Subject: Small air gripper for our pick-and-place slides

Hello,

We build assembly machines for small metal and plastic parts. We need a small pneumatic parallel jaw gripper with two jaws, without fingers, to fit to every slide. We expect to take about 1,000 a year. It should be a middle-priced product: machine builders compare prices, but they also expect it to last.

The parts weigh up to 0.25 kg, are smooth (friction 0.15) and are accelerated at up to 10 m/s². Some are gripped from outside and some from inside, so opening and closing must be equally strong. At 6 bar we need 25 N from each jaw at the finger screws, and at least 20 N at the tip of a 20 mm finger. Each jaw travels 7 mm, in 0.05 s. A gripped part must return to the same middle within 0.05 mm.

The room is 80 mm along the jaw travel, 40 mm from jaw tip to back and 32 mm across, screw heads included. The mass limit is 170 g.

The gripper lies with one flat side on our adapter, a strip 12 mm wide with two screws 28 mm apart on its centre line. We use M4 screws from either side, or M3 bolts right through. One side must also take our 6 mm centring sleeves, which stand 2.5 mm out of the adapter. Our fingers take two M3 screws 6 mm apart and rest on a ledge 2.8 mm behind the screw line. Both hoses must leave at the same end, from M5 ports to ISO 16030 with studs up to 4 mm long.

Supply is filtered air at 3 to 7 bar, in a dry hall. Our stop circuit dumps the air, and a part may then drop. Fitters do grab the jaws: a 200 N pull straight out, or a push across the travel, must do no damage.

Regards

# The design

**What the brief comes down to**

Lifting 0.25 kg at 10 m/s² takes 0.25 × 19.8 = 5.0 N of friction. At a friction of 0.15 that needs 17 N from each jaw, so the 20 N at the fingertip governs the payload. The hard points are the 40 mm of depth, the screws that cross the body, and the 200 N grab.

Below, X is the jaw travel, Y runs back from the jaw face, and Z runs across.

**1. Two lanes, so that each jaw gets a long slider**

Both jaws could share one lane, end to end. At the full 80 mm, less two caps of 9.2 mm and two strokes, each slider would be 23.8 mm long. That is too short for a 12.5 mm cylinder in each end. Side by side, with lane centres 12 mm apart, each slider is 45 mm long. The posts can also pass each other.

**2. The sliders are the cylinders**

Cylinders behind the sliders would add a layer of about 10 mm (an 8 mm bore and two walls). Thinner sliders would win back perhaps half of it, which takes the gripper to its depth limit, and each piston would still need a link to its jaw. So each slider has a blind bore in each end, running over a hollow piston fixed to the cap. The area is the same both ways, and so is the force.

**3. An 8 mm bore**

At 6 bar, 8 mm gives 0.6 × 50.3 = 30.2 N. I allow 15 per cent for seal drag and slideways, which leaves 25.6 N at the finger screws. A 7 mm bore would leave 19.6 N. With 20 mm fingers I estimate 78 per cent, or 23.5 N.

The piston body is 7.7 mm across, 0.15 mm clear all round. The slideway lets the bore shift about 0.04 mm, so only the U-cup seal touches. At the end of the stroke the seal is still 0.75 mm inside the cylindrical bore.

**4. Slideways set by one width**

A groove in each slider's back runs on two bronze keys 35 mm apart. Bronze pads under two shoulders hold the sliders down. Base and shoulder lie on opposite edges of a land on each cap, 12.9 mm apart, and a dowel holds each there. That width, held to ±0.012 mm like the keys and sliders, sets the play without adjustment: nominally 0.065 mm as machined, and 0.04 mm once the jaws are hard anodised.

**5. The 200 N grab**

A push across a post acts 19.4 mm from the keys and is resisted over about 9.5 mm of slider width: 200 × 19.4 / 9.5 = 410 N on the pads. One 2.5 mm dowel carrying all of it sees 410 / 4.9 = 84 MPa in shear; soft steel yields at about 140. The nearer key takes up to about 170 N sideways with the jaws open. The slider's 1.0 mm groove lip is worst off with them closed, when only 7.75 mm of the key lies beside it, at about 140 N: 140 × 0.8 / (7.75 × 1.0² / 6) = 87 MPa. Even tripled by the sharp corner, that is about half the yield of 7075-T6, 500 MPa.

The shoulders overhang from their caps by 10 mm at the pad's middle, and tip on an edge 2.1 mm from the screws. Alone, two M2.5 cap screws would carry 410 × 10 / 2.1 = 1,950 N, or 290 MPa against a yield of 340 for class 4.8. So 1 mm steel side plates tie the shoulders to the base as well. How cap screws and plates share the load must be worked out, and needs a test.

**6. Rack and pinion for the common middle**

A wedge between the jaws would suit one lane, not two. A steel rack on each slider meshes with one pinion of module 0.5 and 14 teeth. It turns 7 / 3.5 = 2 rad, or 115°, per stroke. The teeth carry only the difference between the jaws, at most one cylinder: 0.7 × 50.3 = 35 N. Over 3 mm of mesh, with a form factor of 0.3, that is 35 / (3 × 0.5 × 0.3) = 78 MPa.

Each mesh has ±0.015 mm of backlash, and the pinion's ±0.01 mm on its axle counts twice. The middle moves by (0.015 + 0.015 + 0.02) / 2 = 0.025 mm either way.

**7. Both hoses at one end**

The upper port closes and the lower opens. Each feeds a piston in the port cap, and a 3.2 mm passage through the base to the far cap. There the lines must change lanes, so they cross on two levels with 0.9 mm of metal between the drillings. Pressed steel balls shut the drilled mouths.

At full speed each cylinder takes 50.3 × 7 / 0.05 = 7,000 mm³/s. Through the roughly 1 mm left open by the O-ring under the piston, that is 9 m/s, which is modest.

**8. Mounting, fingers and stops**

M4 threads enter the base from both sides, and their 3.3 mm core passes an M3 bolt. One side has 6 mm sleeve seats, 2 mm deep. The plate screws under the adapter are countersunk; the raised heads sit at the front, clear of the strip. The sliders stop on the cap lands at both ends.

**Making 1,000 a year**

This volume does not carry casting tools, so everything comes from bar and sheet.

- Base, caps, shoulders: 6061-T6, milled and anodised; threads and fitted seats masked.
- Jaws: 7075-T6, milled, hard anodised, bores honed. Both sliding faces are cut in one set-up.
- Pistons: 6061-T6, turned, then milled at the foot.
- Racks and pinion: 16MnCr5, case-hardened.
- Keys and pads: phosphor bronze, milled and laser-cut.
- Side plates: DC01, laser-cut, nickel-plated. Label: PET film.
- Bought: screws, dowels, axle, balls, NBR seals and O-rings. There are no cables.

**Assembly and service**

1. Press axle and keys into the base; add the greased pinion.
2. Pin and screw a rack to each jaw. Lower both jaws onto the keys, equally far from the middle.
3. Press balls and dowels into the caps. Bond the pads into the shoulders in a fixture that sets their height.
4. Fit seals to the pistons, pistons to the caps, then the shoulders to the caps.
5. Lay the passage O-rings, slide each cap on along X and screw it to the base.
6. Add side plates, oil-hole screw and label. Cycle at 3 and 7 bar and check for leaks.

For new seals, take the gripper off its adapter, remove the side plates, then unscrew each cap from the base and draw it out with its shoulder and pistons. An oil hole in the far cap serves the slideways.

**Check against the brief**

- Size 80 × 40 × 32 mm: met, 70.4 × 35.3 × 28.4 mm.
- Mass 170 g: estimated at 145 g, to be weighed.
- 25 N per jaw: 25.6 N calculated. The margin is thin; to be tested. If it falls short, the bore must grow.
- 20 N at a 20 mm finger: 23.5 N estimated, to be tested.
- Payload: 2 × 23.5 × 0.15 = 7.1 N against 5.0 N at 6 bar; depends on that test.
- Equal force both ways: met by equal areas.
- Travel 7 mm: met, 52 mm between lands less 45 mm of slider. In 0.05 s: to be tested with the host's throttles.
- Middle within 0.05 mm: 0.025 mm from the gearing, plus side play; to be tested.
- 200 N grab: dowel and groove lip hold; shoulder joint not shown, to be calculated and tested. If it yields, it needs stronger cap screws.
- Adapter: met, M4 holes 28 mm apart, with the strip wholly on the plate.
- Sleeves: met, 1 mm of plate and 2 mm of seat take their 2.5 mm.
- Fingers: met, M3 6 mm apart, ledge 2.8 mm behind.
- Ports: thread and stud length met. The flat face ends 3.4 mm behind each port's axis, so sealing is to be tested with the host's fittings, and the face checked against ISO 16030. If it is too small, the ports must move forward.
- 3 to 7 bar: missed at 3 bar with the full payload: there the fingers hold at most 7.1 / 2 = 3.5 N against 5.0 N, and the part slips. Smooth running over the whole range is to be tested. Before release the buyer must say whether 0.25 kg at 10 m/s² must also hold at 3 bar; if so, the jaws need a larger bore in wider and thicker sliders, to be checked against the 32 mm and the 170 g. The model doesn't have this change: it still has the 8 mm bore and the sliders sized for it.
- Life: not shown. The buyer must name a cycle count for an endurance test.
- Price: not costed.

Weak spots I accept:

- Slideway play lets a post rock by 2 × 0.04 / 9.5 × 19.4 = 0.16 mm at the finger screws.
- Nothing holds the part when the air is dumped.
- The play rests on several faces held to ±0.012 mm, which costs machining care. If all lie at their tight limits, they take 3 × 0.012 + 0.005 = 0.041 mm, the whole 0.04 mm, and the jaw binds. That stays open: sliders must be paired with keys by size, or the play widened.
- Eight pressed balls are eight possible leaks.

design.py (build123d, millimetres) builds the pieces and their assembly, and ends with product, the parts list, where each made piece names the folder of its shop programs. Its other words: bodies: what moves as one, the first standing still; joins: how the copies of a body hold; joints: a tree, each at 0 in the pose drawn; stops: copies that meet at the end of a range; couples: gears, screws, belts and cables; order: each copy with the way it comes from, and how far; show: about six seconds of the product at work; stands: false if it is held, hung or bolted down; mounted: what a wall, door or bench holds; yearly: how many are made in a year; spec: the ratings, loads, sizes and flows of such a product; drives: what moves each axis; tools: tool points with their payload; tolerances: datums, sizes and fits that matter, by piece.

FILE: design.py
"""Each jaw is a double-acting cylinder that slides over two hollow pistons, one fixed to each cap.
Two racks and a pinion keep the jaws in step. X is the travel, Y runs from the jaw face to the
back, Z across the side plates."""
import math

from build123d import *


# Housing
LENGTH = 59  # between the caps
WIDTH = 24  # between the side plates
DEPTH = 29.8  # from the jaw face to the back
WINDOW = 28
EDGE, FINE_EDGE = 0.3, 0.1  # edge breaks and lead-ins

# Cylinders
STROKE = 7  # of each jaw
BORE, BORE_DEPTH = 8, 12.5  # H7 and Ra 0.4 once coated and honed
BORE_REAMED = BORE + 0.03  # hard anodising takes 0.025, and honing gives back 0.005
BORE_MOUTH, BORE_MOUTH_ANGLE = 9, 60  # lead-in, wider than the seal's free lip
BORE_Y, LANE_Z = 11.3, 6
RATED_BAR, MOST_BAR = 6, 7
EFFICIENCY = 0.85  # after 2 N of seal drag and the greased slideways, at the finger holes; about 0.78 with fingers 20 long
STROKE_SECONDS = 0.05  # set by the host's exhaust throttles

# Threads and holes
PITCH = {2: 0.4, 2.5: 0.45, 3: 0.5, 4: 0.7, 5: 0.8}
CLEARANCE = {2: 2.2, 2.5: 2.7}  # ISO 273, fine
MOUTH = 0.4  # a hole's chamfer, on the diameter
TAP_LEAD, RUN_OUT = 2, 1.6  # pitches: of unfinished thread at a tap's tip, and of core hole under it
REAM_STOCK, REAM_ROOM = 0.2, 0.6  # the drill is so much smaller and deeper than the reamer
HSS_POINT, CARBIDE_POINT = 118, 140
PIN_D, PIN_LENGTH = 2.5, 8  # ISO 2338
AXLE_D = 3  # ISO 8734
PIN_FIT = 0.02  # all that the seats bear; every pin is also shut in at both ends
PIN_PRESS, PIN_SLIP, AXLE_PRESS = (round(d, 2) for d in (PIN_D - PIN_FIT, PIN_D + PIN_FIT, AXLE_D - PIN_FIT))

# Tolerances
WAY_BAND, RING_BAND = 0.012, 0.03  # plus or minus: the faces that set the slideways' play, and the floor of a piston's O-ring seat
PIN_ZONE, BORE_ZONE = 0.02, 0.05  # position of pin holes, and of cylinders and piston seats

# Screws: thread, length, head diameter, head height. All are set with a medium thread locker.
CAP_SCREW = (2.5, 8, 4.5, 1.7)  # JIS B 1111 pan head
BASE_SCREW = (CAP_SCREW[0], 10, *CAP_SCREW[2:])
PISTON_SCREW = (2, 10, 3.5, 1.3)  # JIS B 1111 pan head
SHOULDER_SCREW = (2, 4, 4.3, 1.2)  # JIS B 1111 binding head
PLATE_SCREW = (2, 4, 3, 0.6)  # JCIS 10-70 countersunk head
RACK_SCREW = (2, 8, 3, 0.6)  # JCIS 10-70 countersunk head
COUNTERSINK = 3.2
RECESS_TURN = 30

# Jaw; X from the middle of the slider, Z from the middle of its lane
LAND_HEIGHT = 3.5  # the caps' stop land
SLIDER_LENGTH = LENGTH - 2 * LAND_HEIGHT - STROKE
JAW_WIDTH = 11.5
PLAY, SIDE_PLAY = 0.065, 0.055  # of the slideways, before hard anodising takes 0.025
WAY_FRONT, WAY_BACK = 5.3, 16.3  # faces of the wear pads and of the guide keys
SLIDER_FRONT, SLIDER_BACK = WAY_FRONT + PLAY / 2, 17.6
POST_INNER, POST_OUTER, POST_TIP = 1, 8.7, -5.5
STEP, STEP_Y = 0.6, 0.3  # the ledge that locates a finger
ROOT_RADIUS = 4
HEEL_RADIUS = 2.1
FINGER_THREAD, FINGER_PITCH, FINGER_Y = 3, 6, -2.5  # M3 for the fingers
FINGER_HOLES = [(FINGER_Y, side * FINGER_PITCH / 2) for side in (1, -1)]

# Slideways
KEY_LENGTH, KEY_WIDTH, KEY_RADIUS, KEY_EDGE, KEY_X = 12.5, 9.4, 0.8, 0.2, 17.5  # the head, which lies on the base
KEY_SEAT, KEY_SEAT_DEPTH = (8, 5, 2.2), 1.4  # length, width, corner radius
KEY_GRIP, KEY_FOOT_HEIGHT = 0.02, 1.3  # as H7/s6
KEY_FOOT = (KEY_SEAT[0] + KEY_GRIP, KEY_SEAT[1] + KEY_GRIP, KEY_SEAT[2] + KEY_GRIP / 2)
GROOVE_WIDTH, GROOVE_FLOOR = KEY_WIDTH + SIDE_PLAY, WAY_BACK - PLAY / 2
KEY_PLACES = [(end * KEY_X, side * LANE_Z) for side in (1, -1) for end in (1, -1)]
PAD_LENGTH, PAD_WIDTH, PAD_THICKNESS, PAD_RADIUS, PAD_X = 9, 22, 0.8, 2, 19.5
PAD_ROOM, PAD_GLUE = 0.15, 0.05  # a fixture holds the pad's face at its height, and the glue takes up the strip's scatter

# Base
BASE_FRONT = 17.8
KEY_HEIGHT = BASE_FRONT - WAY_BACK
TONGUE_HEIGHT, TONGUE_WIDTH = 2.5, 21.4  # each cap is thicker at its air ways, and reaches into the base between two ears
BASE_END = LENGTH / 2 - TONGUE_HEIGHT
EAR_END, EAR_SPAN = LENGTH / 2 - 0.05, TONGUE_WIDTH + 0.2  # the ears stay clear of the cap
POCKET_LENGTH, POCKET_WIDTH, POCKET_FLOOR, POCKET_RADIUS = 22, 20, 21.2, 2.2  # for the gearing
MOUNT_THREAD, MOUNT_DEPTH, MOUNT_PITCH, MOUNT_Y = 4, 8, 28, 22  # M4 from each side, or an M3 bolt through
SLEEVE_D, SLEEVE_DEPTH = 6, 2  # H7 seats in the underside for the host's 6 mm centring sleeves
MOUNT_MOUTH_Z = {1: WIDTH / 2, -1: SLEEVE_DEPTH + REAM_ROOM - WIDTH / 2}
MOUNT_HOLES = [(end * MOUNT_PITCH / 2, MOUNT_Y) for end in (1, -1)]
PLATE_SCREWS = [(end * x, y) for x, y in ((25, 22), (7, 23.3)) for end in (1, -1)]
PLATE_THREAD_DEPTH, BASE_THREAD_DEPTH = 3.7, 4.7
BASE_DOWEL = (23, 0)  # y, z
DOWEL_PRESSED, DOWEL_SLIP_DEPTH = 3.5, 4.8  # the dowels are pressed into the caps and slip into base and shoulders

# Gearing
MODULE, TEETH, SHIFT, PRESSURE_ANGLE, BACKLASH = 0.5, 14, 0.3, 20, 0.015  # the backlash comes off pinion and rack alike: 0.03 a mesh
PITCH_RADIUS = MODULE * TEETH / 2
PINION_D = MODULE * (TEETH + 2 + 2 * SHIFT)
PINION_WIDTH, PINION_BORE, PINION_Y = 3.4, AXLE_D + 0.02, 17.75
AXLE_DEPTH = PINION_Y + PIN_LENGTH - POCKET_FLOOR
RACK_LENGTH, RACK_THICKNESS, RACK_GAPS, RACK_CORNER = 14, 4.5, 9, 0.8
RACK_LINE = PITCH_RADIUS + SHIFT * MODULE - LANE_Z  # from the middle of the lane
RACK_TIP, RACK_BACK = RACK_LINE - MODULE, 3.4  # the pin places the rack, clear of the groove's wall
RACK_SCREW_X, RACK_HOLE_Z, RACK_THREAD_DEPTH, DRIVE_PIN_DEPTH = 4.2, 0.6, 4.2, 3.7

# Shoulder
SHOULDER_Y, SHOULDER_THICKNESS, SHOULDER_EDGE = 2.8, 4.2, 0.4
SHOULDER_BACK = SHOULDER_Y + SHOULDER_THICKNESS / 2
SHOULDER_LENGTH, SHOULDER_X = (LENGTH - WINDOW) / 2, (LENGTH + WINDOW) / 4
SHOULDER_SCREW_PITCH, SHOULDER_THREAD_DEPTH, CAP_THREAD_DEPTH = 8, 3.6, 5.2
SHOULDER_POINT = 180  # the side holes end flat, clear of the cap screws' threads
SHOULDER_DOWEL_Z = 1.5  # clear of the oil hole
SHOULDER_SCREWS = [(end * SHOULDER_X + k * SHOULDER_SCREW_PITCH / 2, SHOULDER_Y) for end in (1, -1) for k in (1, -1)]
PAD_SEAT_DEPTH = PAD_THICKNESS + PAD_GLUE - (WAY_FRONT - SHOULDER_BACK)

# Caps; X outward from the face that lies on the shoulder
CAP_THICKNESS, CAP_EDGE, CAP_CORNER = 5.7, 0.4, 0.4
LAND_WIDTH, LAND_CORNER = WIDTH - 0.2, 1
REBATE_RADIUS = 1.3  # where the tongue leaves the land
CAP_DOWELS = [(-TONGUE_HEIGHT, *BASE_DOWEL), (0, SHOULDER_Y, SHOULDER_DOWEL_Z)]
SHOULDER_CAP_Z = 5.9
CAP_SCREWS = [(SHOULDER_Y, side * SHOULDER_CAP_Z) for side in (1, -1)]
BASE_SCREWS = [(19.8, side * 2.9) for side in (1, -1)]
CAP_COUNTERBORE, PISTON_COUNTERBORE = (4.9, 2), (3.9, 1.5)  # diameter, depth
COUNTERBORE_MOUTH = 0.2
PISTON_SCREW_Z = 4.1
PISTON_SCREWS = [(BORE_Y, side * PISTON_SCREW_Z) for side in (1, -1)]
PORT_THREAD, PORT_THREAD_DEPTH, PORT_MOUTH = 5, 4.5, 5.2  # M5 x 0.8 to ISO 16030: full thread for studs to 4 long
PORT_TAP_DEPTH = PORT_THREAD_DEPTH + TAP_LEAD * PITCH[PORT_THREAD]
PORT_DEPTH = PORT_TAP_DEPTH + RUN_OUT * PITCH[PORT_THREAD]
PORTS = [(26, side * 5.9) for side in (1, -1)]
OIL_X, OIL_Z = 3, -1.9
OIL_THREAD, OIL_THREAD_DEPTH, OIL_Y, OIL_SCREW_LENGTH, OIL_SCREW_SINK = 2, 4, 7, 3, 0.3

AIR_Y, AIR_Z, PASSAGE_D = 26.5, 7.5, 3.2
FEED_D, DRILLING_D, OVERRUN = 1.3, 2.3, 0.2  # in the caps, 8 diameters deep at most; a drilling leaves stock for its seat's reamer
INNER_LEVEL, OUTER_LEVEL = 0.4, 3.6  # in the far cap the two lines cross on these levels
DRILLING_Z, DRILLING_END, CROSS_Y, SLANT = 8.3, BORE_Y + 0.4, 15.3, 8
INNER_FEED_Z, PORT_PLUG_Z = 7, 8.8  # the feed stays clear of the ball beside it, and the port cap's balls of the ports
PLUG_D, PLUG_SINK = 2.5, 1.3
PLUG_SEAT_D, PLUG_SEAT_DEPTH, PLUG_MOUTH = PLUG_D - 0.03, 1.7, 2.7  # reamed
PLUG_FLAT = 2.1  # a flat round the mouth that lies in the tongue's side
PASSAGE_RING, FOOT_RING = (3, 1), (1.5, 1)  # bore, cord
RING_SEAT_DEPTH = 0.8  # 20 % squeeze
FOOT_RING_ROOM = 0.2  # on the seat's diameter: the small ring spreads outward, and keeps its bore open
PASSAGE_SEAT_D, FOOT_SEAT_D = (bore + 2 * cord + room for (bore, cord), room in ((PASSAGE_RING, 0), (FOOT_RING, FOOT_RING_ROOM)))
SLOPE = math.tan(math.radians(SLANT))
PISTON_SEAT_D, PISTON_SEAT_DEPTH, SEAT_CORNER, SEAT_RELIEF_D = 8, 1.5, 2.1, 2
SEAT_FLOOR = PISTON_SEAT_DEPTH - LAND_HEIGHT
# A drilling runs from its plugged mouth to its end; a feed from the tongue or a piston's seat to its level
PORT_CAP_DRILLINGS = [((INNER_LEVEL, DEPTH, side * PORT_PLUG_Z), (INNER_LEVEL, DRILLING_END, side * AIR_Z)) for side in (1, -1)]
PORT_CAP_FEEDS = [((x, y, side * z), INNER_LEVEL) for x, y, z in ((-TONGUE_HEIGHT, AIR_Y, DRILLING_Z), (SEAT_FLOOR, BORE_Y, AIR_Z)) for side in (1, -1)]
FAR_CAP_DRILLINGS = [
    ((OUTER_LEVEL, DEPTH, -DRILLING_Z), (OUTER_LEVEL, CROSS_Y, -DRILLING_Z)),  # closing line
    ((OUTER_LEVEL, DEPTH, DRILLING_Z), (OUTER_LEVEL, DRILLING_END, DRILLING_Z)),
    *[((OUTER_LEVEL, CROSS_Y, side * WIDTH / 2), (OUTER_LEVEL, CROSS_Y, -side * OVERRUN)) for side in (1, -1)],
    ((INNER_LEVEL, DEPTH, (DEPTH - DRILLING_END) * SLOPE - AIR_Z), (INNER_LEVEL, DRILLING_END, -AIR_Z)),  # opening line
    ((INNER_LEVEL, AIR_Y, TONGUE_WIDTH / 2), (INNER_LEVEL, AIR_Y, (AIR_Y - DRILLING_END) * SLOPE - AIR_Z)),
]
FAR_CAP_FEEDS = [
    ((-TONGUE_HEIGHT, AIR_Y, -DRILLING_Z), OUTER_LEVEL), ((SEAT_FLOOR, BORE_Y, AIR_Z), OUTER_LEVEL),
    ((-TONGUE_HEIGHT, AIR_Y, INNER_FEED_Z), INNER_LEVEL), ((SEAT_FLOOR, BORE_Y, -AIR_Z), INNER_LEVEL),
]

# Piston; Z from its foot
PISTON_D, PISTON_LENGTH = BORE - 0.3, 13.5  # only the seal touches the bore
FOOT_FIT = 0.02
FOOT_D, FOOT_LENGTH, FOOT_FLAT = PISTON_SEAT_D - FOOT_FIT, PISTON_SEAT_DEPTH + 0.3, 3  # the flat from the axis
SEAL_GROOVE_D, SEAL_GROOVE_WIDTH, SEAL_Z = 5, 2.4, 11.3
SEAL_WIDTH, SEAL_LIP, SEAL_FLARE, SEAL_HUG, SEAL_HEEL = 2, 0.4, 0.25, 0.1, 0.15  # the free lips stand past bore and groove, the heel short of them
PISTON_SCREW_OFFSET, PISTON_FEED_OFFSET = PISTON_SCREW_Z - LANE_Z, AIR_Z - LANE_Z
PISTON_THREAD_DEPTH, PISTON_AIR_D, PISTON_AIR_DEPTH = 4.6, 1.6, 8.2
CROWN_HOLE_D, CROWN_HOLE_DEPTH = 3, 6.5  # leads the air on, under the seal's groove

# Side plate and label
PLATE_LENGTH, PLATE_DEPTH, PLATE_THICKNESS, PLATE_RADIUS = 58.6, 28.3, 1, 0.3
PLATE_OPENING, PLATE_HOLE = 6.2, 2.4
LABEL_LENGTH, LABEL_WIDTH, LABEL_THICKNESS, LABEL_AT = 28, 10, 0.15, (14.8, 10.1)

MIDDLE_Z = WIDTH / 2 + PLATE_THICKNESS + SHOULDER_SCREW[3]  # above the floor
ON_FACE = (Align.CENTER, Align.CENTER, Align.MIN)
UNDER_FACE = (Align.CENTER, Align.CENTER, Align.MAX)


def facing(normal, points):
    """Places on a face, with Z along its outward normal."""
    return [Plane(origin=point, z_dir=normal).location for point in points]


def cone_height(d, angle):
    return d / 2 / math.tan(math.radians(angle / 2))


def core_d(thread):
    return thread - PITCH[thread]


def core_depth(thread, depth):
    return depth + RUN_OUT * PITCH[thread]


def turned(*profile):
    """A solid about Z from the corners (radius, z) of its section."""
    with BuildPart() as solid:
        with BuildSketch(Plane.XZ):
            Polygon(*profile, align=None)
        revolve(axis=Axis.Z)
    return solid.part


def drilled(d, depth, point=HSS_POINT):
    """The room of a blind hole, from z = 0 downward."""
    return turned((0, 0), (0, -depth - cone_height(d, point)), (d / 2, -depth), (d / 2, 0))


def stepped(d, depth, pilot, pilot_depth, point, mouth, mouth_angle=90):
    """The room of a chamfered hole whose pilot drill runs on below it."""
    return turned((0, 0), (0, -pilot_depth - cone_height(pilot, point)), (pilot / 2, -pilot_depth), (pilot / 2, -depth),
                  (d / 2, -depth), (d / 2, -cone_height(mouth - d, mouth_angle)), (mouth / 2, 0))


def tapped(thread, depth, point=HSS_POINT):
    return stepped(thread, depth, core_d(thread), core_depth(thread, depth), point, thread + MOUTH)


def reamed(d, depth, point=CARBIDE_POINT):
    return stepped(d, depth, round(d, 1) - REAM_STOCK, depth + REAM_ROOM, point, round(d, 1) + MOUTH)


def counterbored(thread, d, depth):
    return stepped(d, depth, CLEARANCE[thread], CAP_THICKNESS + LAND_HEIGHT, CARBIDE_POINT, d + COUNTERBORE_MOUTH)


def drilling(mouth, end):
    """The room of an air drilling with its ball's seat, in its place."""
    way = Vector(mouth) - Vector(end)
    with BuildPart() as room:
        with Locations(facing(way, [mouth])):
            add(turned((0, -PLUG_MOUTH / 2), (PLUG_MOUTH / 2 + EDGE, EDGE), (0, EDGE)))
            Cylinder(PLUG_SEAT_D / 2, PLUG_SEAT_DEPTH, align=UNDER_FACE)
            add(drilled(DRILLING_D, way.length))
    return room.part


def plug_place(mouth, end):
    return Pos(Vector(mouth) + (Vector(end) - Vector(mouth)).normalized() * PLUG_SINK)


def make_base():
    """Carries the guide keys, the pinion and the mounting holes, and leads both air lines to the far cap."""
    with BuildPart() as base:
        with Locations((0, (BASE_FRONT + DEPTH) / 2, 0)):
            Box(2 * EAR_END, DEPTH - BASE_FRONT, WIDTH)
        chamfer(base.edges().filter_by(Axis.X).group_by(Axis.Y)[-1], CAP_CORNER)
        front = Plane.XZ.offset(-BASE_FRONT)
        with BuildSketch(front):
            with GridLocations(LENGTH, 0, 2, 1):
                Rectangle(2 * TONGUE_HEIGHT, EAR_SPAN)
        extrude(amount=BASE_FRONT - DEPTH, mode=Mode.SUBTRACT)
        ears = base.edges().filter_by(Axis.Y).filter_by_position(Axis.Z, -EAR_SPAN / 2 - EDGE, EAR_SPAN / 2 + EDGE).group_by(Axis.X)
        chamfer(ears[0] + ears[-1], EDGE)
        with BuildSketch(front):
            with Locations(*KEY_PLACES):
                RectangleRounded(*KEY_SEAT)
        extrude(amount=-KEY_SEAT_DEPTH, mode=Mode.SUBTRACT)
        chamfer(base.faces().sort_by(Axis.Y)[0].inner_wires().edges(), EDGE)
        with BuildSketch(front):
            RectangleRounded(POCKET_LENGTH, POCKET_WIDTH, POCKET_RADIUS)
        extrude(amount=BASE_FRONT - POCKET_FLOOR, mode=Mode.SUBTRACT)
        with Locations(facing((0, -1, 0), [(0, POCKET_FLOOR, 0)])):
            add(reamed(AXLE_PRESS, AXLE_DEPTH), mode=Mode.SUBTRACT)
        with BuildSketch(Plane.YZ):
            with Locations((AIR_Y, AIR_Z), (AIR_Y, -AIR_Z)):
                Circle(PASSAGE_D / 2)
        extrude(amount=LENGTH / 2, both=True, mode=Mode.SUBTRACT)
        for end in (1, -1):
            x, outward = end * BASE_END, (end, 0, 0)
            with Locations(facing(outward, [(x, AIR_Y, AIR_Z), (x, AIR_Y, -AIR_Z)])):
                Cylinder(PASSAGE_SEAT_D / 2, RING_SEAT_DEPTH, align=UNDER_FACE, mode=Mode.SUBTRACT)
            with Locations(facing(outward, [(x, y, z) for y, z in BASE_SCREWS])):
                add(tapped(BASE_SCREW[0], BASE_THREAD_DEPTH, CARBIDE_POINT), mode=Mode.SUBTRACT)
            with Locations(facing(outward, [(x, *BASE_DOWEL)])):
                add(reamed(PIN_SLIP, DOWEL_SLIP_DEPTH), mode=Mode.SUBTRACT)
        for side in (1, -1):
            z, outward = side * WIDTH / 2, (0, 0, side)
            with Locations(facing(outward, [(x, y, z) for x, y in PLATE_SCREWS])):
                add(tapped(PLATE_SCREW[0], PLATE_THREAD_DEPTH), mode=Mode.SUBTRACT)
            with Locations(facing(outward, [(x, y, MOUNT_MOUTH_Z[side]) for x, y in MOUNT_HOLES])):
                add(stepped(MOUNT_THREAD, MOUNT_DEPTH, core_d(MOUNT_THREAD), WIDTH, HSS_POINT, MOUNT_THREAD + MOUTH), mode=Mode.SUBTRACT)
        with Locations(facing((0, 0, -1), [(x, y, -WIDTH / 2) for x, y in MOUNT_HOLES])):
            add(reamed(SLEEVE_D, SLEEVE_DEPTH, 180), mode=Mode.SUBTRACT)
    return base.part


def cap_outline():
    with BuildSketch(Plane.YZ) as outline:
        with Locations((DEPTH / 2, 0)):
            Rectangle(DEPTH, WIDTH)
        chamfer(outline.vertices(), CAP_CORNER)
    return outline.sketch


def boss_outline():
    """Land and tongue together, before the tongue is narrowed."""
    with BuildSketch(Plane.YZ) as outline:
        with Locations((SHOULDER_BACK, 0)):
            Rectangle(DEPTH - SHOULDER_BACK, LAND_WIDTH, align=(Align.MIN, Align.CENTER))
        chamfer(outline.vertices().group_by(Axis.X)[0], LAND_CORNER)
    return outline.sketch


def rebate(y, side):
    """What is cut from a cap's side, down to the tongue, from y out through the back."""
    with BuildSketch(Plane.YZ) as cut:
        with Locations((y - REBATE_RADIUS, side * (TONGUE_WIDTH / 2 + 2 * REBATE_RADIUS))):
            RectangleRounded(DEPTH, 4 * REBATE_RADIUS, REBATE_RADIUS, align=(Align.MIN, Align.CENTER))
    return cut.sketch


def land_outline():
    with BuildSketch(Plane.YZ) as behind:
        with Locations((BASE_FRONT, 0)):
            Rectangle(DEPTH, WIDTH, align=(Align.MIN, Align.CENTER))
    return boss_outline() - [behind.sketch, rebate(BASE_FRONT, 1), rebate(BASE_FRONT, -1)]


def seat_corners(side):
    """The ends (y, z) of the flat in that lane's piston seat."""
    flat = FOOT_FLAT + FOOT_FIT
    return [(BORE_Y - side * flat, side * LANE_Z + k * math.sqrt((PISTON_SEAT_D / 2) ** 2 - flat ** 2)) for k in (1, -1)]


def piston_seat(side):
    a, b = seat_corners(side)
    with BuildSketch(Plane.YZ) as seat:
        with BuildLine():
            ThreePointArc(a, (BORE_Y + side * PISTON_SEAT_D / 2, side * LANE_Z), b)
            Line(b, a)
        make_face()
        fillet(seat.edges().filter_by(GeomType.LINE).vertices(), SEAT_CORNER)
    return seat.sketch


def cap_body(drillings, feeds):
    """What both caps share. The land stops the sliders and seats the pistons. The base lies on its back edge
    and the shoulder on its front edge, so its width sets the slideways' play; a dowel holds each of them there."""
    with BuildPart() as cap:
        extrude(cap_outline(), amount=CAP_THICKNESS, dir=(1, 0, 0))
        chamfer(cap.edges().group_by(Axis.X)[-1], CAP_EDGE)
        extrude(boss_outline(), amount=TONGUE_HEIGHT, dir=(-1, 0, 0))
        extrude(land_outline(), amount=LAND_HEIGHT, dir=(-1, 0, 0))
        for side in (1, -1):
            extrude(rebate(BASE_FRONT, side), amount=TONGUE_HEIGHT, dir=(-1, 0, 0), mode=Mode.SUBTRACT)
            extrude(Pos(-LAND_HEIGHT, 0, 0) * piston_seat(side), amount=PISTON_SEAT_DEPTH, dir=(1, 0, 0), mode=Mode.SUBTRACT)
        chamfer(cap.edges().group_by(Axis.X)[0], EDGE)
        with Locations(facing((-1, 0, 0), [(-LAND_HEIGHT, y, z) for side in (1, -1) for y, z in seat_corners(side)])):
            Cylinder(SEAT_RELIEF_D / 2, PISTON_SEAT_DEPTH, align=UNDER_FACE, mode=Mode.SUBTRACT)
        with Locations(facing((-1, 0, 0), CAP_DOWELS)):
            add(reamed(PIN_PRESS, DOWEL_PRESSED), mode=Mode.SUBTRACT)
        with Locations(facing((1, 0, 0), [(CAP_THICKNESS, y, z) for y, z in BASE_SCREWS + CAP_SCREWS])):
            add(counterbored(CAP_SCREW[0], *CAP_COUNTERBORE), mode=Mode.SUBTRACT)
        with Locations(facing((1, 0, 0), [(CAP_THICKNESS, y, z) for y, z in PISTON_SCREWS])):
            add(counterbored(PISTON_SCREW[0], *PISTON_COUNTERBORE), mode=Mode.SUBTRACT)
        for mouth, level in feeds:
            with Locations(facing((-1, 0, 0), [mouth])):
                add(drilled(FEED_D, level - mouth[0] + OVERRUN, CARBIDE_POINT), mode=Mode.SUBTRACT)
        for mouth, end in drillings:
            add(drilling(mouth, end), mode=Mode.SUBTRACT)
    return cap.part


def make_port_cap():
    """The upper port closes the jaws and the lower opens them. Each drilling meets its port below the fitting's stud."""
    with BuildPart() as cap:
        add(cap_body(PORT_CAP_DRILLINGS, PORT_CAP_FEEDS))
        with Locations(facing((1, 0, 0), [(CAP_THICKNESS, y, z) for y, z in PORTS])):
            add(stepped(PORT_THREAD, PORT_TAP_DEPTH, core_d(PORT_THREAD), PORT_DEPTH, 180, PORT_MOUTH), mode=Mode.SUBTRACT)
    return cap.part


def make_far_cap():
    """Crosses each air line over to the other lane, and has the slideways' oil hole."""
    with BuildPart() as cap:
        add(cap_body(FAR_CAP_DRILLINGS, FAR_CAP_FEEDS))  # screws as in the port cap
        extrude(rebate(AIR_Y - PLUG_FLAT, 1), amount=INNER_LEVEL + PLUG_FLAT, dir=(1, 0, 0), mode=Mode.SUBTRACT)
        with Locations(facing((0, -1, 0), [(OIL_X, 0, OIL_Z)])):
            add(stepped(OIL_THREAD, OIL_THREAD_DEPTH, core_d(OIL_THREAD), OIL_Y + OVERRUN, HSS_POINT, OIL_THREAD + MOUTH), mode=Mode.SUBTRACT)
        with Locations(facing((-1, 0, 0), [(-LAND_HEIGHT, OIL_Y, OIL_Z)])):
            add(drilled(FEED_D, LAND_HEIGHT + OIL_X + OVERRUN), mode=Mode.SUBTRACT)
    return cap.part


def shoulder_outline():
    with BuildSketch(Plane.XZ) as outline:
        Rectangle(SHOULDER_LENGTH, WIDTH)
    return outline.sketch


def make_shoulder():
    """Bridges both lanes and holds the sliders down. Its origin is its middle; the window is at -X."""
    with BuildPart() as shoulder:
        extrude(shoulder_outline(), amount=SHOULDER_THICKNESS / 2, both=True)
        chamfer(shoulder.edges().filter_by(Axis.Z).group_by(Axis.X)[0], SHOULDER_EDGE)
        with BuildSketch(Plane.XZ.offset(-SHOULDER_THICKNESS / 2)):
            with Locations((PAD_X - SHOULDER_X, 0)):
                RectangleRounded(PAD_LENGTH + 2 * PAD_ROOM, PAD_WIDTH + 2 * PAD_ROOM, PAD_RADIUS + PAD_ROOM)
        extrude(amount=PAD_SEAT_DEPTH, mode=Mode.SUBTRACT)
        for side in (1, -1):
            with Locations(facing((1, 0, 0), [(SHOULDER_LENGTH / 2, 0, side * SHOULDER_CAP_Z)])):
                add(tapped(CAP_SCREW[0], CAP_THREAD_DEPTH, CARBIDE_POINT), mode=Mode.SUBTRACT)
            with Locations(facing((0, 0, side), [(k * SHOULDER_SCREW_PITCH / 2, 0, side * WIDTH / 2) for k in (1, -1)])):
                add(tapped(SHOULDER_SCREW[0], SHOULDER_THREAD_DEPTH, SHOULDER_POINT), mode=Mode.SUBTRACT)
        with Locations(facing((1, 0, 0), [(SHOULDER_LENGTH / 2, 0, SHOULDER_DOWEL_Z)])):
            add(reamed(PIN_SLIP, DOWEL_SLIP_DEPTH), mode=Mode.SUBTRACT)
    return shoulder.part


def jaw_outline(ledge=True, heel_radius=HEEL_RADIUS):
    end, heel = SLIDER_LENGTH / 2, POST_OUTER + STEP
    finger_face = [(POST_OUTER, POST_TIP), (POST_OUTER, STEP_Y), (heel, STEP_Y)] if ledge else [(heel, POST_TIP)]
    with BuildSketch() as outline:
        Polygon((-end, SLIDER_BACK), (-end, SLIDER_FRONT), (POST_INNER, SLIDER_FRONT), (POST_INNER, POST_TIP), *finger_face,
                (heel, SLIDER_FRONT), (end, SLIDER_FRONT), (end, SLIDER_BACK), align=None)
        fillet(outline.vertices().sort_by_distance((POST_INNER, SLIDER_FRONT, 0))[0], ROOT_RADIUS)
        fillet(outline.vertices().sort_by_distance((heel, SLIDER_FRONT, 0))[0], heel_radius)
        corners = outline.vertices().group_by(Axis.X)
        chamfer(corners[0] + corners[-1], EDGE)
    return outline.sketch


def make_jaw():
    """Finger post, slider and two cylinders in one."""
    with BuildPart() as jaw:
        extrude(jaw_outline(), amount=JAW_WIDTH / 2, both=True)
        chamfer(jaw.edges().group_by(Axis.Z)[-1], EDGE)
        chamfer(jaw.edges().group_by(Axis.Z)[0], FINE_EDGE)
        with Locations((0, GROOVE_FLOOR, 0)):
            Box(SLIDER_LENGTH, SLIDER_BACK - GROOVE_FLOOR, GROOVE_WIDTH, align=(Align.CENTER, Align.MIN, Align.CENTER), mode=Mode.SUBTRACT)
        for end, post_face in ((1, POST_OUTER), (-1, POST_INNER)):
            with Locations(facing((end, 0, 0), [(end * SLIDER_LENGTH / 2, BORE_Y, 0)])):
                add(stepped(BORE_REAMED, BORE_DEPTH, BORE - REAM_STOCK, BORE_DEPTH + REAM_ROOM, CARBIDE_POINT, BORE_MOUTH, BORE_MOUTH_ANGLE), mode=Mode.SUBTRACT)
            with Locations(facing((end, 0, 0), [(post_face, y, z) for y, z in FINGER_HOLES])):
                CounterSinkHole(FINGER_THREAD / 2, (FINGER_THREAD + MOUTH) / 2, POST_OUTER - POST_INNER, 90)
        with Locations(facing((0, 1, 0), [(k * RACK_SCREW_X, GROOVE_FLOOR, RACK_HOLE_Z) for k in (1, -1)])):
            add(tapped(RACK_SCREW[0], RACK_THREAD_DEPTH, CARBIDE_POINT), mode=Mode.SUBTRACT)
        with Locations(facing((0, 1, 0), [(0, GROOVE_FLOOR, RACK_HOLE_Z)])):
            add(reamed(PIN_PRESS, DRIVE_PIN_DEPTH), mode=Mode.SUBTRACT)
    return jaw.part


def rack_outline():
    with BuildSketch(Plane.XZ) as outline:
        with Locations((0, (RACK_TIP + RACK_BACK) / 2)):
            Rectangle(RACK_LENGTH, RACK_BACK - RACK_TIP)
        chamfer(outline.vertices().group_by(Axis.Y)[-1], RACK_CORNER)
    return outline.sketch


def make_rack():
    """Lies in the jaw's groove, its teeth toward the other lane."""
    flank = math.tan(math.radians(PRESSURE_ANGLE))
    half_gap = math.pi * MODULE / 4 + BACKLASH / 2
    at_tip, at_root, root = half_gap + MODULE * flank, half_gap - 1.25 * MODULE * flank, RACK_LINE + 1.25 * MODULE
    with BuildPart() as rack:
        extrude(rack_outline(), amount=RACK_THICKNESS, dir=(0, 1, 0))
        with BuildSketch(Plane.XZ):
            with GridLocations(math.pi * MODULE, 0, RACK_GAPS, 1):
                Polygon((-at_tip, RACK_TIP), (at_tip, RACK_TIP), (at_root, root), (-at_root, root), align=None)
        extrude(amount=RACK_THICKNESS, dir=(0, 1, 0), mode=Mode.SUBTRACT)
        with Locations(facing((0, 1, 0), [(k * RACK_SCREW_X, RACK_THICKNESS, RACK_HOLE_Z) for k in (1, -1)])):
            CounterSinkHole(CLEARANCE[RACK_SCREW[0]] / 2, COUNTERSINK / 2, counter_sink_angle=90)
        with Locations(facing((0, -1, 0), [(0, 0, RACK_HOLE_Z)])):
            CounterSinkHole(PIN_SLIP / 2, (PIN_D + MOUTH) / 2, counter_sink_angle=90)
    return rack.part


def tooth_flank(side):
    """Points up the involute flank of the pinion's tooth on +X."""
    angle = math.radians(PRESSURE_ANGLE)
    base_radius = PITCH_RADIUS * math.cos(angle)
    thickness = MODULE * (math.pi / 2 + 2 * SHIFT * math.tan(angle)) - BACKLASH
    half_at_base = thickness / (2 * PITCH_RADIUS) + math.tan(angle) - angle
    roll_at_tip = math.sqrt((PINION_D / 2 / base_radius) ** 2 - 1)
    rolls = [roll_at_tip * math.sqrt(k / 5) for k in range(6)]
    return [Vector(base_radius * math.hypot(1, roll), 0).rotate(Axis.Z, side * math.degrees(half_at_base - roll + math.atan(roll))) for roll in rolls]


def make_pinion():
    left, right = tooth_flank(1), tooth_flank(-1)
    with BuildSketch() as tooth:
        with BuildLine():
            Polyline(left[0], (0, 0), right[0])
            Spline(*right)
            ThreePointArc(right[-1], (PINION_D / 2, 0), left[-1])
            Spline(*reversed(left))
        make_face()
    with BuildPart() as pinion:
        with BuildSketch():
            Circle(PINION_D / 2 - 2.25 * MODULE)
            with PolarLocations(0, TEETH):
                add(tooth.sketch)
        extrude(amount=PINION_WIDTH)
        with Locations((0, 0, PINION_WIDTH)):
            CounterSinkHole(PINION_BORE / 2, (AXLE_D + MOUTH) / 2, counter_sink_angle=90)
    return pinion.part


def make_piston():
    """Its foot centres it in the cap's seat, and the flat clocks it so that screw and air hole meet the cap's."""
    with BuildPart() as piston:
        add(turned((0, 0), (FOOT_D / 2, 0), (FOOT_D / 2, FOOT_LENGTH), (PISTON_D / 2, FOOT_LENGTH + EDGE), (PISTON_D / 2, PISTON_LENGTH), (0, PISTON_LENGTH)))
        rims = piston.edges().filter_by(GeomType.CIRCLE).group_by(Axis.Z)
        chamfer(rims[0] + rims[-1], EDGE)
        with Locations((0, -FOOT_FLAT, 0)):
            Box(FOOT_D, FOOT_D, FOOT_LENGTH, align=(Align.CENTER, Align.MAX, Align.MIN), mode=Mode.SUBTRACT)
        with BuildSketch(Plane.XY.offset(SEAL_Z)):
            Circle(BORE / 2)
            Circle(SEAL_GROOVE_D / 2, mode=Mode.SUBTRACT)
        extrude(amount=SEAL_GROOVE_WIDTH / 2, both=True, mode=Mode.SUBTRACT)
        with Locations((0, 0, PISTON_LENGTH)):
            add(drilled(CROWN_HOLE_D, CROWN_HOLE_DEPTH), mode=Mode.SUBTRACT)
        with Locations(facing((0, 0, -1), [(PISTON_FEED_OFFSET, 0, 0)])):
            Cylinder(FOOT_SEAT_D / 2, RING_SEAT_DEPTH, align=UNDER_FACE, mode=Mode.SUBTRACT)
            add(drilled(PISTON_AIR_D, PISTON_AIR_DEPTH, CARBIDE_POINT), mode=Mode.SUBTRACT)
        with Locations(facing((0, 0, -1), [(PISTON_SCREW_OFFSET, 0, 0)])):
            add(tapped(PISTON_SCREW[0], PISTON_THREAD_DEPTH, CARBIDE_POINT), mode=Mode.SUBTRACT)
    return piston.part


def make_guide_key():
    """Z runs from the sliding face to the foot."""
    with BuildPart() as key:
        with BuildSketch():
            RectangleRounded(KEY_LENGTH, KEY_WIDTH, KEY_RADIUS)
        extrude(amount=KEY_HEIGHT)
        with BuildSketch(Plane.XY.offset(KEY_HEIGHT)):
            RectangleRounded(*KEY_FOOT)
        extrude(amount=KEY_FOOT_HEIGHT)
        chamfer(key.edges().group_by(Axis.Z)[0], KEY_EDGE)
        chamfer(key.edges().group_by(Axis.Z)[-1], FINE_EDGE)
    return key.part


def make_wear_pad():
    with BuildPart() as pad:
        with BuildSketch():
            RectangleRounded(PAD_LENGTH, PAD_WIDTH, PAD_RADIUS)
        extrude(amount=PAD_THICKNESS)
    return pad.part


def make_side_plate():
    with BuildPart() as plate:
        with BuildSketch():
            RectangleRounded(PLATE_LENGTH, PLATE_DEPTH, PLATE_RADIUS, align=(Align.CENTER, Align.MIN))
            with Locations(*MOUNT_HOLES):
                Circle(PLATE_OPENING / 2, mode=Mode.SUBTRACT)
            with Locations(*SHOULDER_SCREWS):
                Circle(PLATE_HOLE / 2, mode=Mode.SUBTRACT)
        extrude(amount=PLATE_THICKNESS)
        with Locations(*[(x, y, PLATE_THICKNESS) for x, y in PLATE_SCREWS]):
            CounterSinkHole(CLEARANCE[PLATE_SCREW[0]] / 2, COUNTERSINK / 2, counter_sink_angle=90)
    return plate.part


def make_label():
    """The self-adhesive type plate, without its print."""
    with BuildPart() as label:
        Box(LABEL_LENGTH, LABEL_WIDTH, LABEL_THICKNESS, align=ON_FACE)
    return label.part


def cross_recess(span, depth):
    """The room of a Phillips recess, from z = 0 downward."""
    with BuildPart() as recess:
        for plane in (Plane.XZ, Plane.YZ):
            with BuildSketch(plane):
                Polygon((-span / 2, 0), (-span / 6, -depth), (span / 6, -depth), (span / 2, 0), align=None)
            extrude(amount=span / 10, both=True)
    return recess.part


def make_pan_screw(thread, length, head_d, head_height):
    r, rim, tip = thread / 2, head_d / 2, 0.6 * PITCH[thread]
    with BuildPart() as screw:
        with BuildSketch(Plane.XZ) as section:
            with BuildLine():
                Polyline((0, head_height), (0, -length), (r - tip, -length), (r, tip - length), (r, 0), (rim, 0), (rim, 0.8 * head_height))
                TangentArc((0, head_height), (rim, 0.8 * head_height), tangent=(1, 0))
            make_face()
            fillet(section.vertices().group_by(Axis.X)[-1].sort_by(Axis.Y)[-1], 0.4 * head_height)
        revolve(axis=Axis.Z)
        with Locations((0, 0, head_height)):
            add(cross_recess(thread + 0.3, 0.8 * head_height), mode=Mode.SUBTRACT)
    return screw.part


def make_countersunk_screw(thread, length, head_d, head_height):
    r, rim, tip = thread / 2, head_d / 2, 0.6 * PITCH[thread]
    with BuildPart() as screw:
        add(turned((0, 0), (0, -length), (r - tip, -length), (r, tip - length), (r, -head_height), (rim, rim - r - head_height), (rim, 0)))
        add(cross_recess(thread, 0.45 * thread), mode=Mode.SUBTRACT)
    return screw.part


def make_oil_screw():
    with BuildPart() as screw:
        Cylinder(OIL_THREAD / 2, OIL_SCREW_LENGTH, align=UNDER_FACE)
        chamfer(screw.edges().sort_by(Axis.Z)[0], 0.6 * PITCH[OIL_THREAD])
        with BuildSketch():
            RegularPolygon(0.45, 6, major_radius=False)
        extrude(amount=-0.8, mode=Mode.SUBTRACT)
    return screw.part


def make_pin(d):
    with BuildPart() as pin:
        Cylinder(d / 2, PIN_LENGTH, align=ON_FACE)
        chamfer(pin.edges().filter_by(GeomType.CIRCLE), d / 10)
    return pin.part


def make_plug():
    with BuildPart() as plug:
        Sphere(PLUG_D / 2)
    return plug.part


def make_o_ring(bore, cord):
    with BuildPart() as ring:
        Torus((bore + cord) / 2, cord / 2)
    return ring.part


def make_lip_seal():
    """A pneumatic U-cup, drawn free; its lips point to +Z, toward the air."""
    inner, outer, half = SEAL_GROOVE_D / 2, BORE / 2, SEAL_WIDTH / 2
    inner_lip, outer_lip, middle = inner - SEAL_HUG, outer + SEAL_FLARE, (inner + outer) / 2
    return turned((inner + SEAL_HEEL, -half), (outer - SEAL_HEEL, -half), (outer - SEAL_HEEL, 0), (outer_lip, half), (outer_lip - SEAL_LIP, half),
                  (middle + SEAL_LIP / 2, 0), (middle - SEAL_LIP / 2, 0), (inner_lip + SEAL_LIP, half), (inner_lip, half), (inner + SEAL_HEEL, 0))

if __name__ == "__main__":
    jaw, rack, piston, shoulder, plate = make_jaw(), make_rack(), make_piston(), make_shoulder(), make_side_plate()
    key, pad, pin, plug = make_guide_key(), make_wear_pad(), make_pin(PIN_D), make_plug()
    cap_screw, base_screw, piston_screw, shoulder_screw = (make_pan_screw(*size) for size in (CAP_SCREW, BASE_SCREW, PISTON_SCREW, SHOULDER_SCREW))
    plate_screw, rack_screw = (make_countersunk_screw(*size) for size in (PLATE_SCREW, RACK_SCREW))
    lip_seal, foot_ring, passage_ring = make_lip_seal(), make_o_ring(*FOOT_RING), make_o_ring(*PASSAGE_RING)

    # Half a turn about Y takes the port end to the far end, and the upper lane to the lower
    near, far = halves = [Pos(0, 0, MIDDLE_Z) * Rot(0, turn, 0) for turn in (0, 180)]
    along_x, along_y, recess = Rot(0, 90, 0), Rot(-90, 0, 0), Rot(0, 0, RECESS_TURN)
    jaws = [half * Pos(STROKE / 2, 0, LANE_Z) for half in halves]
    pistons = [half * Pos(LENGTH / 2 + SEAT_FLOOR, BORE_Y, 0) * Rot(turn, 0, 0) * Pos(0, 0, LANE_Z) * Rot(0, -90, 0) for half in halves for turn in (0, 180)]
    plugs = [half * Pos(LENGTH / 2, 0, 0) * plug_place(*way) for half, ways in ((near, PORT_CAP_DRILLINGS), (far, FAR_CAP_DRILLINGS)) for way in ways]
    pinion_turn = Rot(0, 90 + math.degrees(STROKE / 2 / PITCH_RADIUS), 0)  # at half stroke a tooth points at each rack
    cap_face, plate_face = LENGTH / 2 + CAP_THICKNESS, WIDTH / 2 + PLATE_THICKNESS

    assembly = Compound(children=[
        near * make_base(),  # Base-1
        near * Pos(LENGTH / 2, 0, 0) * make_port_cap(),  # Port cap-1
        far * Pos(LENGTH / 2, 0, 0) * make_far_cap(),  # Far cap-1
        *[half * Pos(SHOULDER_X, SHOULDER_Y, 0) * shoulder for half in halves],  # Shoulder
        *[half * Pos(0, 0, WIDTH / 2) * plate for half in halves],  # Side plate
        near * Pos(*LABEL_AT, plate_face) * make_label(),  # Label-1
        *[place * jaw for place in jaws],  # Jaw
        *[place * Pos(0, GROOVE_FLOOR, 0) * rack for place in jaws],  # Rack
        *[place * Pos(0, GROOVE_FLOOR - DRIVE_PIN_DEPTH, RACK_HOLE_Z) * along_y * pin for place in jaws],  # Drive pin
        *[place * Pos(k * RACK_SCREW_X, GROOVE_FLOOR + RACK_THICKNESS, RACK_HOLE_Z) * along_y * rack_screw for place in jaws for k in (1, -1)],  # Rack screw
        near * Pos(0, PINION_Y, 0) * pinion_turn * along_y * make_pinion(),  # Pinion-1
        near * Pos(0, PINION_Y, 0) * along_y * make_pin(AXLE_D),  # Pinion axle-1
        *[near * Pos(x, WAY_BACK, z) * along_y * key for x, z in KEY_PLACES],  # Guide key
        *[half * Pos(PAD_X, WAY_FRONT - PAD_THICKNESS, 0) * along_y * pad for half in halves],  # Wear pad
        *[place * piston for place in pistons],  # Piston
        *[place * Pos(0, 0, SEAL_Z) * lip_seal for place in pistons],  # Piston seal
        *[place * Pos(PISTON_FEED_OFFSET, 0, RING_SEAT_DEPTH / 2) * foot_ring for place in pistons],  # Piston O-ring
        *[half * Pos(BASE_END - RING_SEAT_DEPTH / 2, AIR_Y, z) * along_x * passage_ring for half in halves for z in (AIR_Z, -AIR_Z)],  # Passage O-ring
        *[place * plug for place in plugs],  # Sealing ball
        far * Pos(LENGTH / 2 + OIL_X, OIL_SCREW_SINK, OIL_Z) * Rot(90, 0, 0) * make_oil_screw(),  # Oil screw-1
        *[half * Pos(LENGTH / 2 + x + DOWEL_PRESSED - PIN_LENGTH, y, z) * along_x * pin for half in halves for x, y, z in CAP_DOWELS],  # Cap dowel
        *[half * Pos(cap_face - CAP_COUNTERBORE[1], y, z) * along_x * base_screw for half in halves for y, z in BASE_SCREWS],  # Base screw
        *[half * Pos(cap_face - CAP_COUNTERBORE[1], y, z) * along_x * cap_screw for half in halves for y, z in CAP_SCREWS],  # Cap screw
        *[half * Pos(cap_face - PISTON_COUNTERBORE[1], y, z) * along_x * recess * piston_screw for half in halves for y, z in PISTON_SCREWS],  # Piston screw
        *[half * Pos(x, y, plate_face) * recess * shoulder_screw for half in halves for x, y in SHOULDER_SCREWS],  # Binding screw
        *[half * Pos(x, y, plate_face) * plate_screw for half in halves for x, y in PLATE_SCREWS],  # Plate screw
    ])


def copies(name, *numbers):
    return [f"{name}-{n}" for n in numbers]


def put(names, way, travel=15):
    return {"put": names, "from": list(way), "travel": travel}


def jaw_steps(n):
    return [{"group": f"jaw {n}", "steps": [
        {"put": [f"Jaw-{n}"]}, put([f"Drive pin-{n}"], BACK), put([f"Rack-{n}"], BACK), put(copies("Rack screw", 2 * n - 1, 2 * n), BACK)]},
        put([f"@jaw {n}"], FRONT, 30)]


def cap_steps(n, cap, end, drillings, first_plug):
    outward, inward, pair = (end, 0, 0), (-end, 0, 0), (2 * n - 1, 2 * n)
    ways = [(Vector(mouth) - Vector(stop)).normalized() for mouth, stop in drillings]
    return [
        *[{"group": f"piston {k}", "steps": [
            {"put": [f"Piston-{k}"]}, put([f"Piston seal-{k}"], inward), put([f"Piston O-ring-{k}"], outward)]} for k in pair],
        {"group": f"shoulder {n}", "steps": [{"put": [f"Shoulder-{n}"]}, put([f"Wear pad-{n}"], BACK)]},
        {"group": f"cap {n}", "steps": [
            {"put": [cap]},
            *[put([f"Sealing ball-{first_plug + k}"], (0, way.Y, end * way.Z)) for k, way in enumerate(ways)],
            put(copies("Cap dowel", *pair), inward),
            *[put([f"@piston {k}"], inward) for k in pair],
            put(copies("Piston screw", *pair), outward),
            put([f"@shoulder {n}"], inward, 20),
            put(copies("Cap screw", *pair), outward)]},
        put(copies("Passage O-ring", *pair), outward),
        put([f"@cap {n}"], outward, 20),
        put(copies("Base screw", *pair), outward)]


def plate_steps(n, side):
    four, way = range(4 * n - 3, 4 * n + 1), (0, 0, side)
    return [put([f"Side plate-{n}"], way), put(copies("Plate screw", *four), way), put(copies("Binding screw", *four), way)]


def made(folder, material, finish):
    return {"folder": folder, "material": material, "finish": finish}


def bought_screw(kind, size, sunk=False):
    thread, length, _, head_height = size
    return {"bought": f"cross-recess {kind} M{thread}x{length}, nickel-plated", "material": "steel", "finish": "nickel",
            "threads": [{"male": True, "d": thread, "pitch": PITCH[thread], "from": [0, 0, -head_height * sunk], "to": [0, 0, -length]}]}


def jaw_force(bar):
    return round(EFFICIENCY * bar / 10 * math.pi * BORE ** 2 / 4, 1)


def air_line(side, end):
    """From the port on that side to the cylinder that it fills at that end."""
    lane = side * end
    return {"of": "air", "bar": RATED_BAR, "bore": 1,
            "in": [LENGTH / 2 + CAP_THICKNESS - 1, PORTS[0][0], MIDDLE_Z + side * PORTS[0][1]],
            "out": [end * (LENGTH / 2 + SEAT_FLOOR - PISTON_LENGTH + 1), BORE_Y, MIDDLE_Z + lane * LANE_Z]}


def placed(band, *points):
    return [{"at": list(point), "place": band} for point in points]


def positioned(zone, d, *points):
    return [{"at": list(point), "d": d, "position": zone} for point in points]


def cap_tolerances():
    """From the tongue's face, the land's back edge and the base's dowel."""
    dowels = [(x + DOWEL_PRESSED / 2, y, z) for x, y, z in CAP_DOWELS]
    land = EDGE / 2 - (LAND_HEIGHT + TONGUE_HEIGHT) / 2
    return {"datums": [[-TONGUE_HEIGHT, AIR_Y, 0], [land, BASE_FRONT, 0], list(dowels[0])],
            "features": placed(WAY_BAND, (land, SHOULDER_BACK, 0)) + positioned(PIN_ZONE, PIN_PRESS, *dowels)
            + positioned(BORE_ZONE, PISTON_SEAT_D, *[(SEAT_FLOOR - PISTON_SEAT_DEPTH / 2, BORE_Y, side * LANE_Z) for side in (1, -1)])}


FRONT, BACK = (0, -1, 0), (0, 1, 0)
KNOCK = 200  # newtons: a hand's full pull or push on a post
GRIP_POINTS = [[side * (STROKE / 2 + POST_INNER), FINGER_Y, MIDDLE_Z + side * LANE_Z] for side in (1, -1)]

product = {
    "name": "Pneumatic parallel gripper RH 907",
    "yearly": 1000,
    "pieces": {
        "Base": made("base", "aluminium 6061-T6", "aluminium"),
        "Port cap": made("port_cap", "aluminium 6061-T6", "aluminium"),
        "Far cap": made("far_cap", "aluminium 6061-T6", "aluminium"),
        "Shoulder": made("shoulder", "aluminium 6061-T6", "aluminium"),
        "Jaw": made("jaw", "aluminium 7075-T6", "aluminium"),
        "Piston": made("piston", "aluminium 6061-T6", "aluminium"),
        "Rack": made("rack", "case-hardening steel 16MnCr5", "steel"),
        "Pinion": made("pinion", "case-hardening steel 16MnCr5", "steel"),
        "Guide key": made("guide_key", "phosphor bronze", "bronze"),
        "Wear pad": made("wear_pad", "phosphor bronze", "bronze"),
        "Side plate": made("side_plate", "steel DC01", "nickel"),
        "Label": made("label", "PET", "#3f679c plastic"),
        "Cap screw": bought_screw("pan head screw JIS B 1111", CAP_SCREW),
        "Base screw": bought_screw("pan head screw JIS B 1111", BASE_SCREW),
        "Piston screw": bought_screw("pan head screw JIS B 1111", PISTON_SCREW),
        "Binding screw": bought_screw("binding head screw JIS B 1111", SHOULDER_SCREW),
        "Plate screw": bought_screw("countersunk screw JCIS 10-70", PLATE_SCREW, sunk=True),
        "Rack screw": bought_screw("countersunk screw JCIS 10-70", RACK_SCREW, sunk=True),
        "Oil screw": {"bought": f"ISO4026 M{OIL_THREAD}x{OIL_SCREW_LENGTH}", "finish": "blackened steel"},
        **{name: {"bought": f"ISO2338 {PIN_D}x{PIN_LENGTH}"} for name in ("Drive pin", "Cap dowel")},
        "Pinion axle": {"bought": f"hardened dowel pin ISO 8734 {AXLE_D}x{PIN_LENGTH}", "material": "hardened steel", "finish": "steel"},
        "Sealing ball": {"bought": f"BALL {PLUG_D}"},
        "Piston seal": {"bought": f"pneumatic U-cup lip seal {BORE}x{SEAL_GROOVE_D}x{SEAL_WIDTH}", "material": "rubber NBR", "finish": "black rubber"},
        **{name: {"bought": f"ORING {bore}x{cord}", "material": "rubber NBR"}
           for name, (bore, cord) in (("Piston O-ring", FOOT_RING), ("Passage O-ring", PASSAGE_RING))},
    },
    "bodies": {
        "housing": ["Base-1"],
        "upper jaw": ["Jaw-1", "Rack-1", "Drive pin-1", *copies("Rack screw", 1, 2)],
        "lower jaw": ["Jaw-2", "Rack-2", "Drive pin-2", *copies("Rack screw", 3, 4)],
        "pinion": ["Pinion-1"],
    },
    # The balls are pressed in with an anaerobic sealant; only the press is listed
    "joins": [
        *[[name, "Base-1", "press"] for name in ("Pinion axle-1", *copies("Guide key", 1, 2, 3, 4))],
        *[[f"Drive pin-{n}", f"Jaw-{n}", "press"] for n in (1, 2)],
        *[[name, "Port cap-1", "press"] for name in copies("Cap dowel", 1, 2) + copies("Sealing ball", 1, 2)],
        *[[name, "Far cap-1", "press"] for name in copies("Cap dowel", 3, 4) + copies("Sealing ball", 3, 4, 5, 6, 7, 8)],
        *[[f"Wear pad-{n}", f"Shoulder-{n}", "glue"] for n in (1, 2)],
        ["Label-1", "Side plate-1", "glue"],
    ],
    "joints": [
        {"name": "jaw A", "type": "slide", "on": "housing", "moves": "upper jaw", "at": [STROKE / 2, BORE_Y, MIDDLE_Z + LANE_Z], "axis": [-1, 0, 0], "range": [0, STROKE]},
        {"name": "pinion", "type": "hinge", "on": "housing", "moves": "pinion", "at": [0, PINION_Y + PINION_WIDTH / 2, MIDDLE_Z], "axis": [0, -1, 0]},
        {"name": "jaw B", "type": "slide", "on": "housing", "moves": "lower jaw", "at": [-STROKE / 2, BORE_Y, MIDDLE_Z - LANE_Z], "axis": [1, 0, 0], "range": [0, STROKE]},
    ],
    # Air drives both jaws, and the gearing only keeps them in step; listed as a chain from jaw A
    "couples": [
        {"follows": "pinion", "drive": "jaw A", "ratio": math.degrees(1 / PITCH_RADIUS), "between": ["Pinion-1", "Rack-1"]},
        {"follows": "jaw B", "drive": "pinion", "ratio": math.radians(PITCH_RADIUS), "between": ["Rack-2", "Pinion-1"]},
    ],
    "stops": [
        {"joint": "jaw A", "at": 0, "between": ["Jaw-1", "Port cap-1"]},
        {"joint": "jaw A", "at": STROKE, "between": ["Jaw-1", "Far cap-1"]},
        {"joint": "jaw B", "at": 0, "between": ["Jaw-2", "Far cap-1"]},
        {"joint": "jaw B", "at": STROKE, "between": ["Jaw-2", "Port cap-1"]},
    ],
    # Supply: air at 3 to 7 bar from the host's 5/2 valve; the host's stop circuit dumps it. Nothing is electric.
    # The upper port closes, through pistons 1 and 3; the lower port opens, through pistons 2 and 4.
    "drives": [{"joint": "jaw A", "by": ["Jaw-1", "Piston-1"], "rated": jaw_force(RATED_BAR), "peak": jaw_force(MOST_BAR), "speed": STROKE / STROKE_SECONDS, "brake": False}],
    "tools": [{"on": "Jaw-1", "at": GRIP_POINTS[0], "payload_kg": 0.25}],  # both jaws share the payload
    # Seals, bores, keys, pads, teeth and axle are greased as they go in, with an NLGI 2 lithium grease for NBR;
    # it also keeps the O-rings in their seats. Every screw is tightened at its step.
    # The piston seals are stretched on; only their way in is listed
    "order": [
        {"put": ["Base-1"]},
        put(["Pinion axle-1", *copies("Guide key", 1, 2, 3, 4)], FRONT),
        put(["Pinion-1"], FRONT),
        *jaw_steps(1),
        *jaw_steps(2),
        *cap_steps(1, "Port cap-1", 1, PORT_CAP_DRILLINGS, 1),
        *cap_steps(2, "Far cap-1", -1, FAR_CAP_DRILLINGS, 3),
        *plate_steps(1, 1),
        *plate_steps(2, -1),
        put(["Oil screw-1"], FRONT),
        put(["Label-1"], (0, 0, 1)),
    ],
    "show": [
        {"move": {"jaw A": STROKE}, "seconds": 1.4},
        {"move": {"jaw A": 0}, "seconds": 1.4},
        {"move": {"jaw A": STROKE / 2}, "seconds": 0.7},
        {"move": {"jaw A": 0}, "seconds": 0.7},
        {"move": {"jaw A": STROKE}, "seconds": 0.9},
        {"move": {"jaw A": 0}, "seconds": 0.9},
    ],
    # The slideways' play runs through land, key, slider and pad; the bonding fixture holds the pad within 0.005
    "tolerances": {
        "Base": {"datums": [[KEY_X, BASE_FRONT, 0], [0, POCKET_FLOOR + AXLE_DEPTH / 2, 0], [0, MOUNT_Y, WIDTH / 2]],
                 "features": placed(WAY_BAND, *[(x, BASE_FRONT + KEY_SEAT_DEPTH / 2, z + k * KEY_SEAT[1] / 2) for x, z in KEY_PLACES for k in (1, -1)])
                 + positioned(PIN_ZONE, PIN_SLIP, *[(end * (BASE_END - DOWEL_SLIP_DEPTH / 2), *BASE_DOWEL) for end in (1, -1)])},
        "Port cap": cap_tolerances(),
        "Far cap": cap_tolerances(),
        "Shoulder": {"datums": [[SHOULDER_LENGTH / 2 - 1, SHOULDER_THICKNESS / 2, 0], [SHOULDER_LENGTH / 2, 0, -SHOULDER_DOWEL_Z], [0, 0, WIDTH / 2]],
                     "features": positioned(PIN_ZONE, PIN_SLIP, ((SHOULDER_LENGTH - DOWEL_SLIP_DEPTH) / 2, 0, SHOULDER_DOWEL_Z))},
        "Jaw": {"datums": [[KEY_X, GROOVE_FLOOR, 0], [0, (GROOVE_FLOOR + SLIDER_BACK) / 2, -GROOVE_WIDTH / 2], [SLIDER_LENGTH / 2, BORE_Y, (BORE_MOUTH + JAW_WIDTH) / 4]],
                "features": placed(WAY_BAND, *[(end * PAD_X, SLIDER_FRONT, 0) for end in (1, -1)], (0, (GROOVE_FLOOR + SLIDER_BACK) / 2, GROOVE_WIDTH / 2))
                + positioned(PIN_ZONE, PIN_PRESS, (0, GROOVE_FLOOR - DRIVE_PIN_DEPTH / 2, RACK_HOLE_Z))
                + positioned(BORE_ZONE, BORE_REAMED, *[(end * (SLIDER_LENGTH - BORE_DEPTH) / 2, BORE_Y, 0) for end in (1, -1)])},
        "Guide key": {"datums": [[0, (KEY_WIDTH + KEY_FOOT[1]) / 4, KEY_HEIGHT], [0, -KEY_WIDTH / 2, KEY_HEIGHT / 2], [KEY_LENGTH / 2, 0, KEY_HEIGHT / 2]],
                      "features": placed(WAY_BAND, (0, 0, 0), (0, KEY_WIDTH / 2, KEY_HEIGHT / 2), *[(0, k * KEY_FOOT[1] / 2, KEY_HEIGHT + KEY_FOOT_HEIGHT / 2) for k in (1, -1)])},
        "Piston": {"features": placed(RING_BAND, (PISTON_FEED_OFFSET, (FOOT_SEAT_D + PISTON_AIR_D) / 4, RING_SEAT_DEPTH))},
    },
    "stands": False,  # bolted to its host by the base
    "mounted": ["Base-1"],
    "spec": {
        "size": [LENGTH + 2 * CAP_THICKNESS, DEPTH - POST_TIP, 2 * MIDDLE_Z],
        "grams": 145,
        "mates": [["Port cap-1", "M5"], ["Base-1", "M4"], ["Jaw-1", "M3"], ["Jaw-2", "M3"]],
        "flows": [air_line(side, end) for side in (1, -1) for end in (1, -1)],
        # "rated" is both jaws' cylinders together, taken at jaw A
        "work": [{"drive": "jaw A", "by": "fluid", "out": "jaw B", "travel": STROKE, "newtons": jaw_force(RATED_BAR), "rated": 2 * jaw_force(RATED_BAR)}],
        "loads": [
            {"on": "Jaw-1", "newtons": jaw_force(MOST_BAR), "way": [1, 0, 0], "at": GRIP_POINTS[0]},
            {"on": "Jaw-2", "newtons": jaw_force(MOST_BAR), "way": [-1, 0, 0], "at": GRIP_POINTS[1]},
            {"on": "Jaw-1", "newtons": KNOCK, "way": [0, -1, 0], "at": GRIP_POINTS[0]},
            {"on": "Jaw-2", "newtons": KNOCK, "way": [0, 0, 1], "at": GRIP_POINTS[1]},
            *[{"in": name, "bar": MOST_BAR} for name in copies("Jaw", 1, 2)],
        ],
    },
}
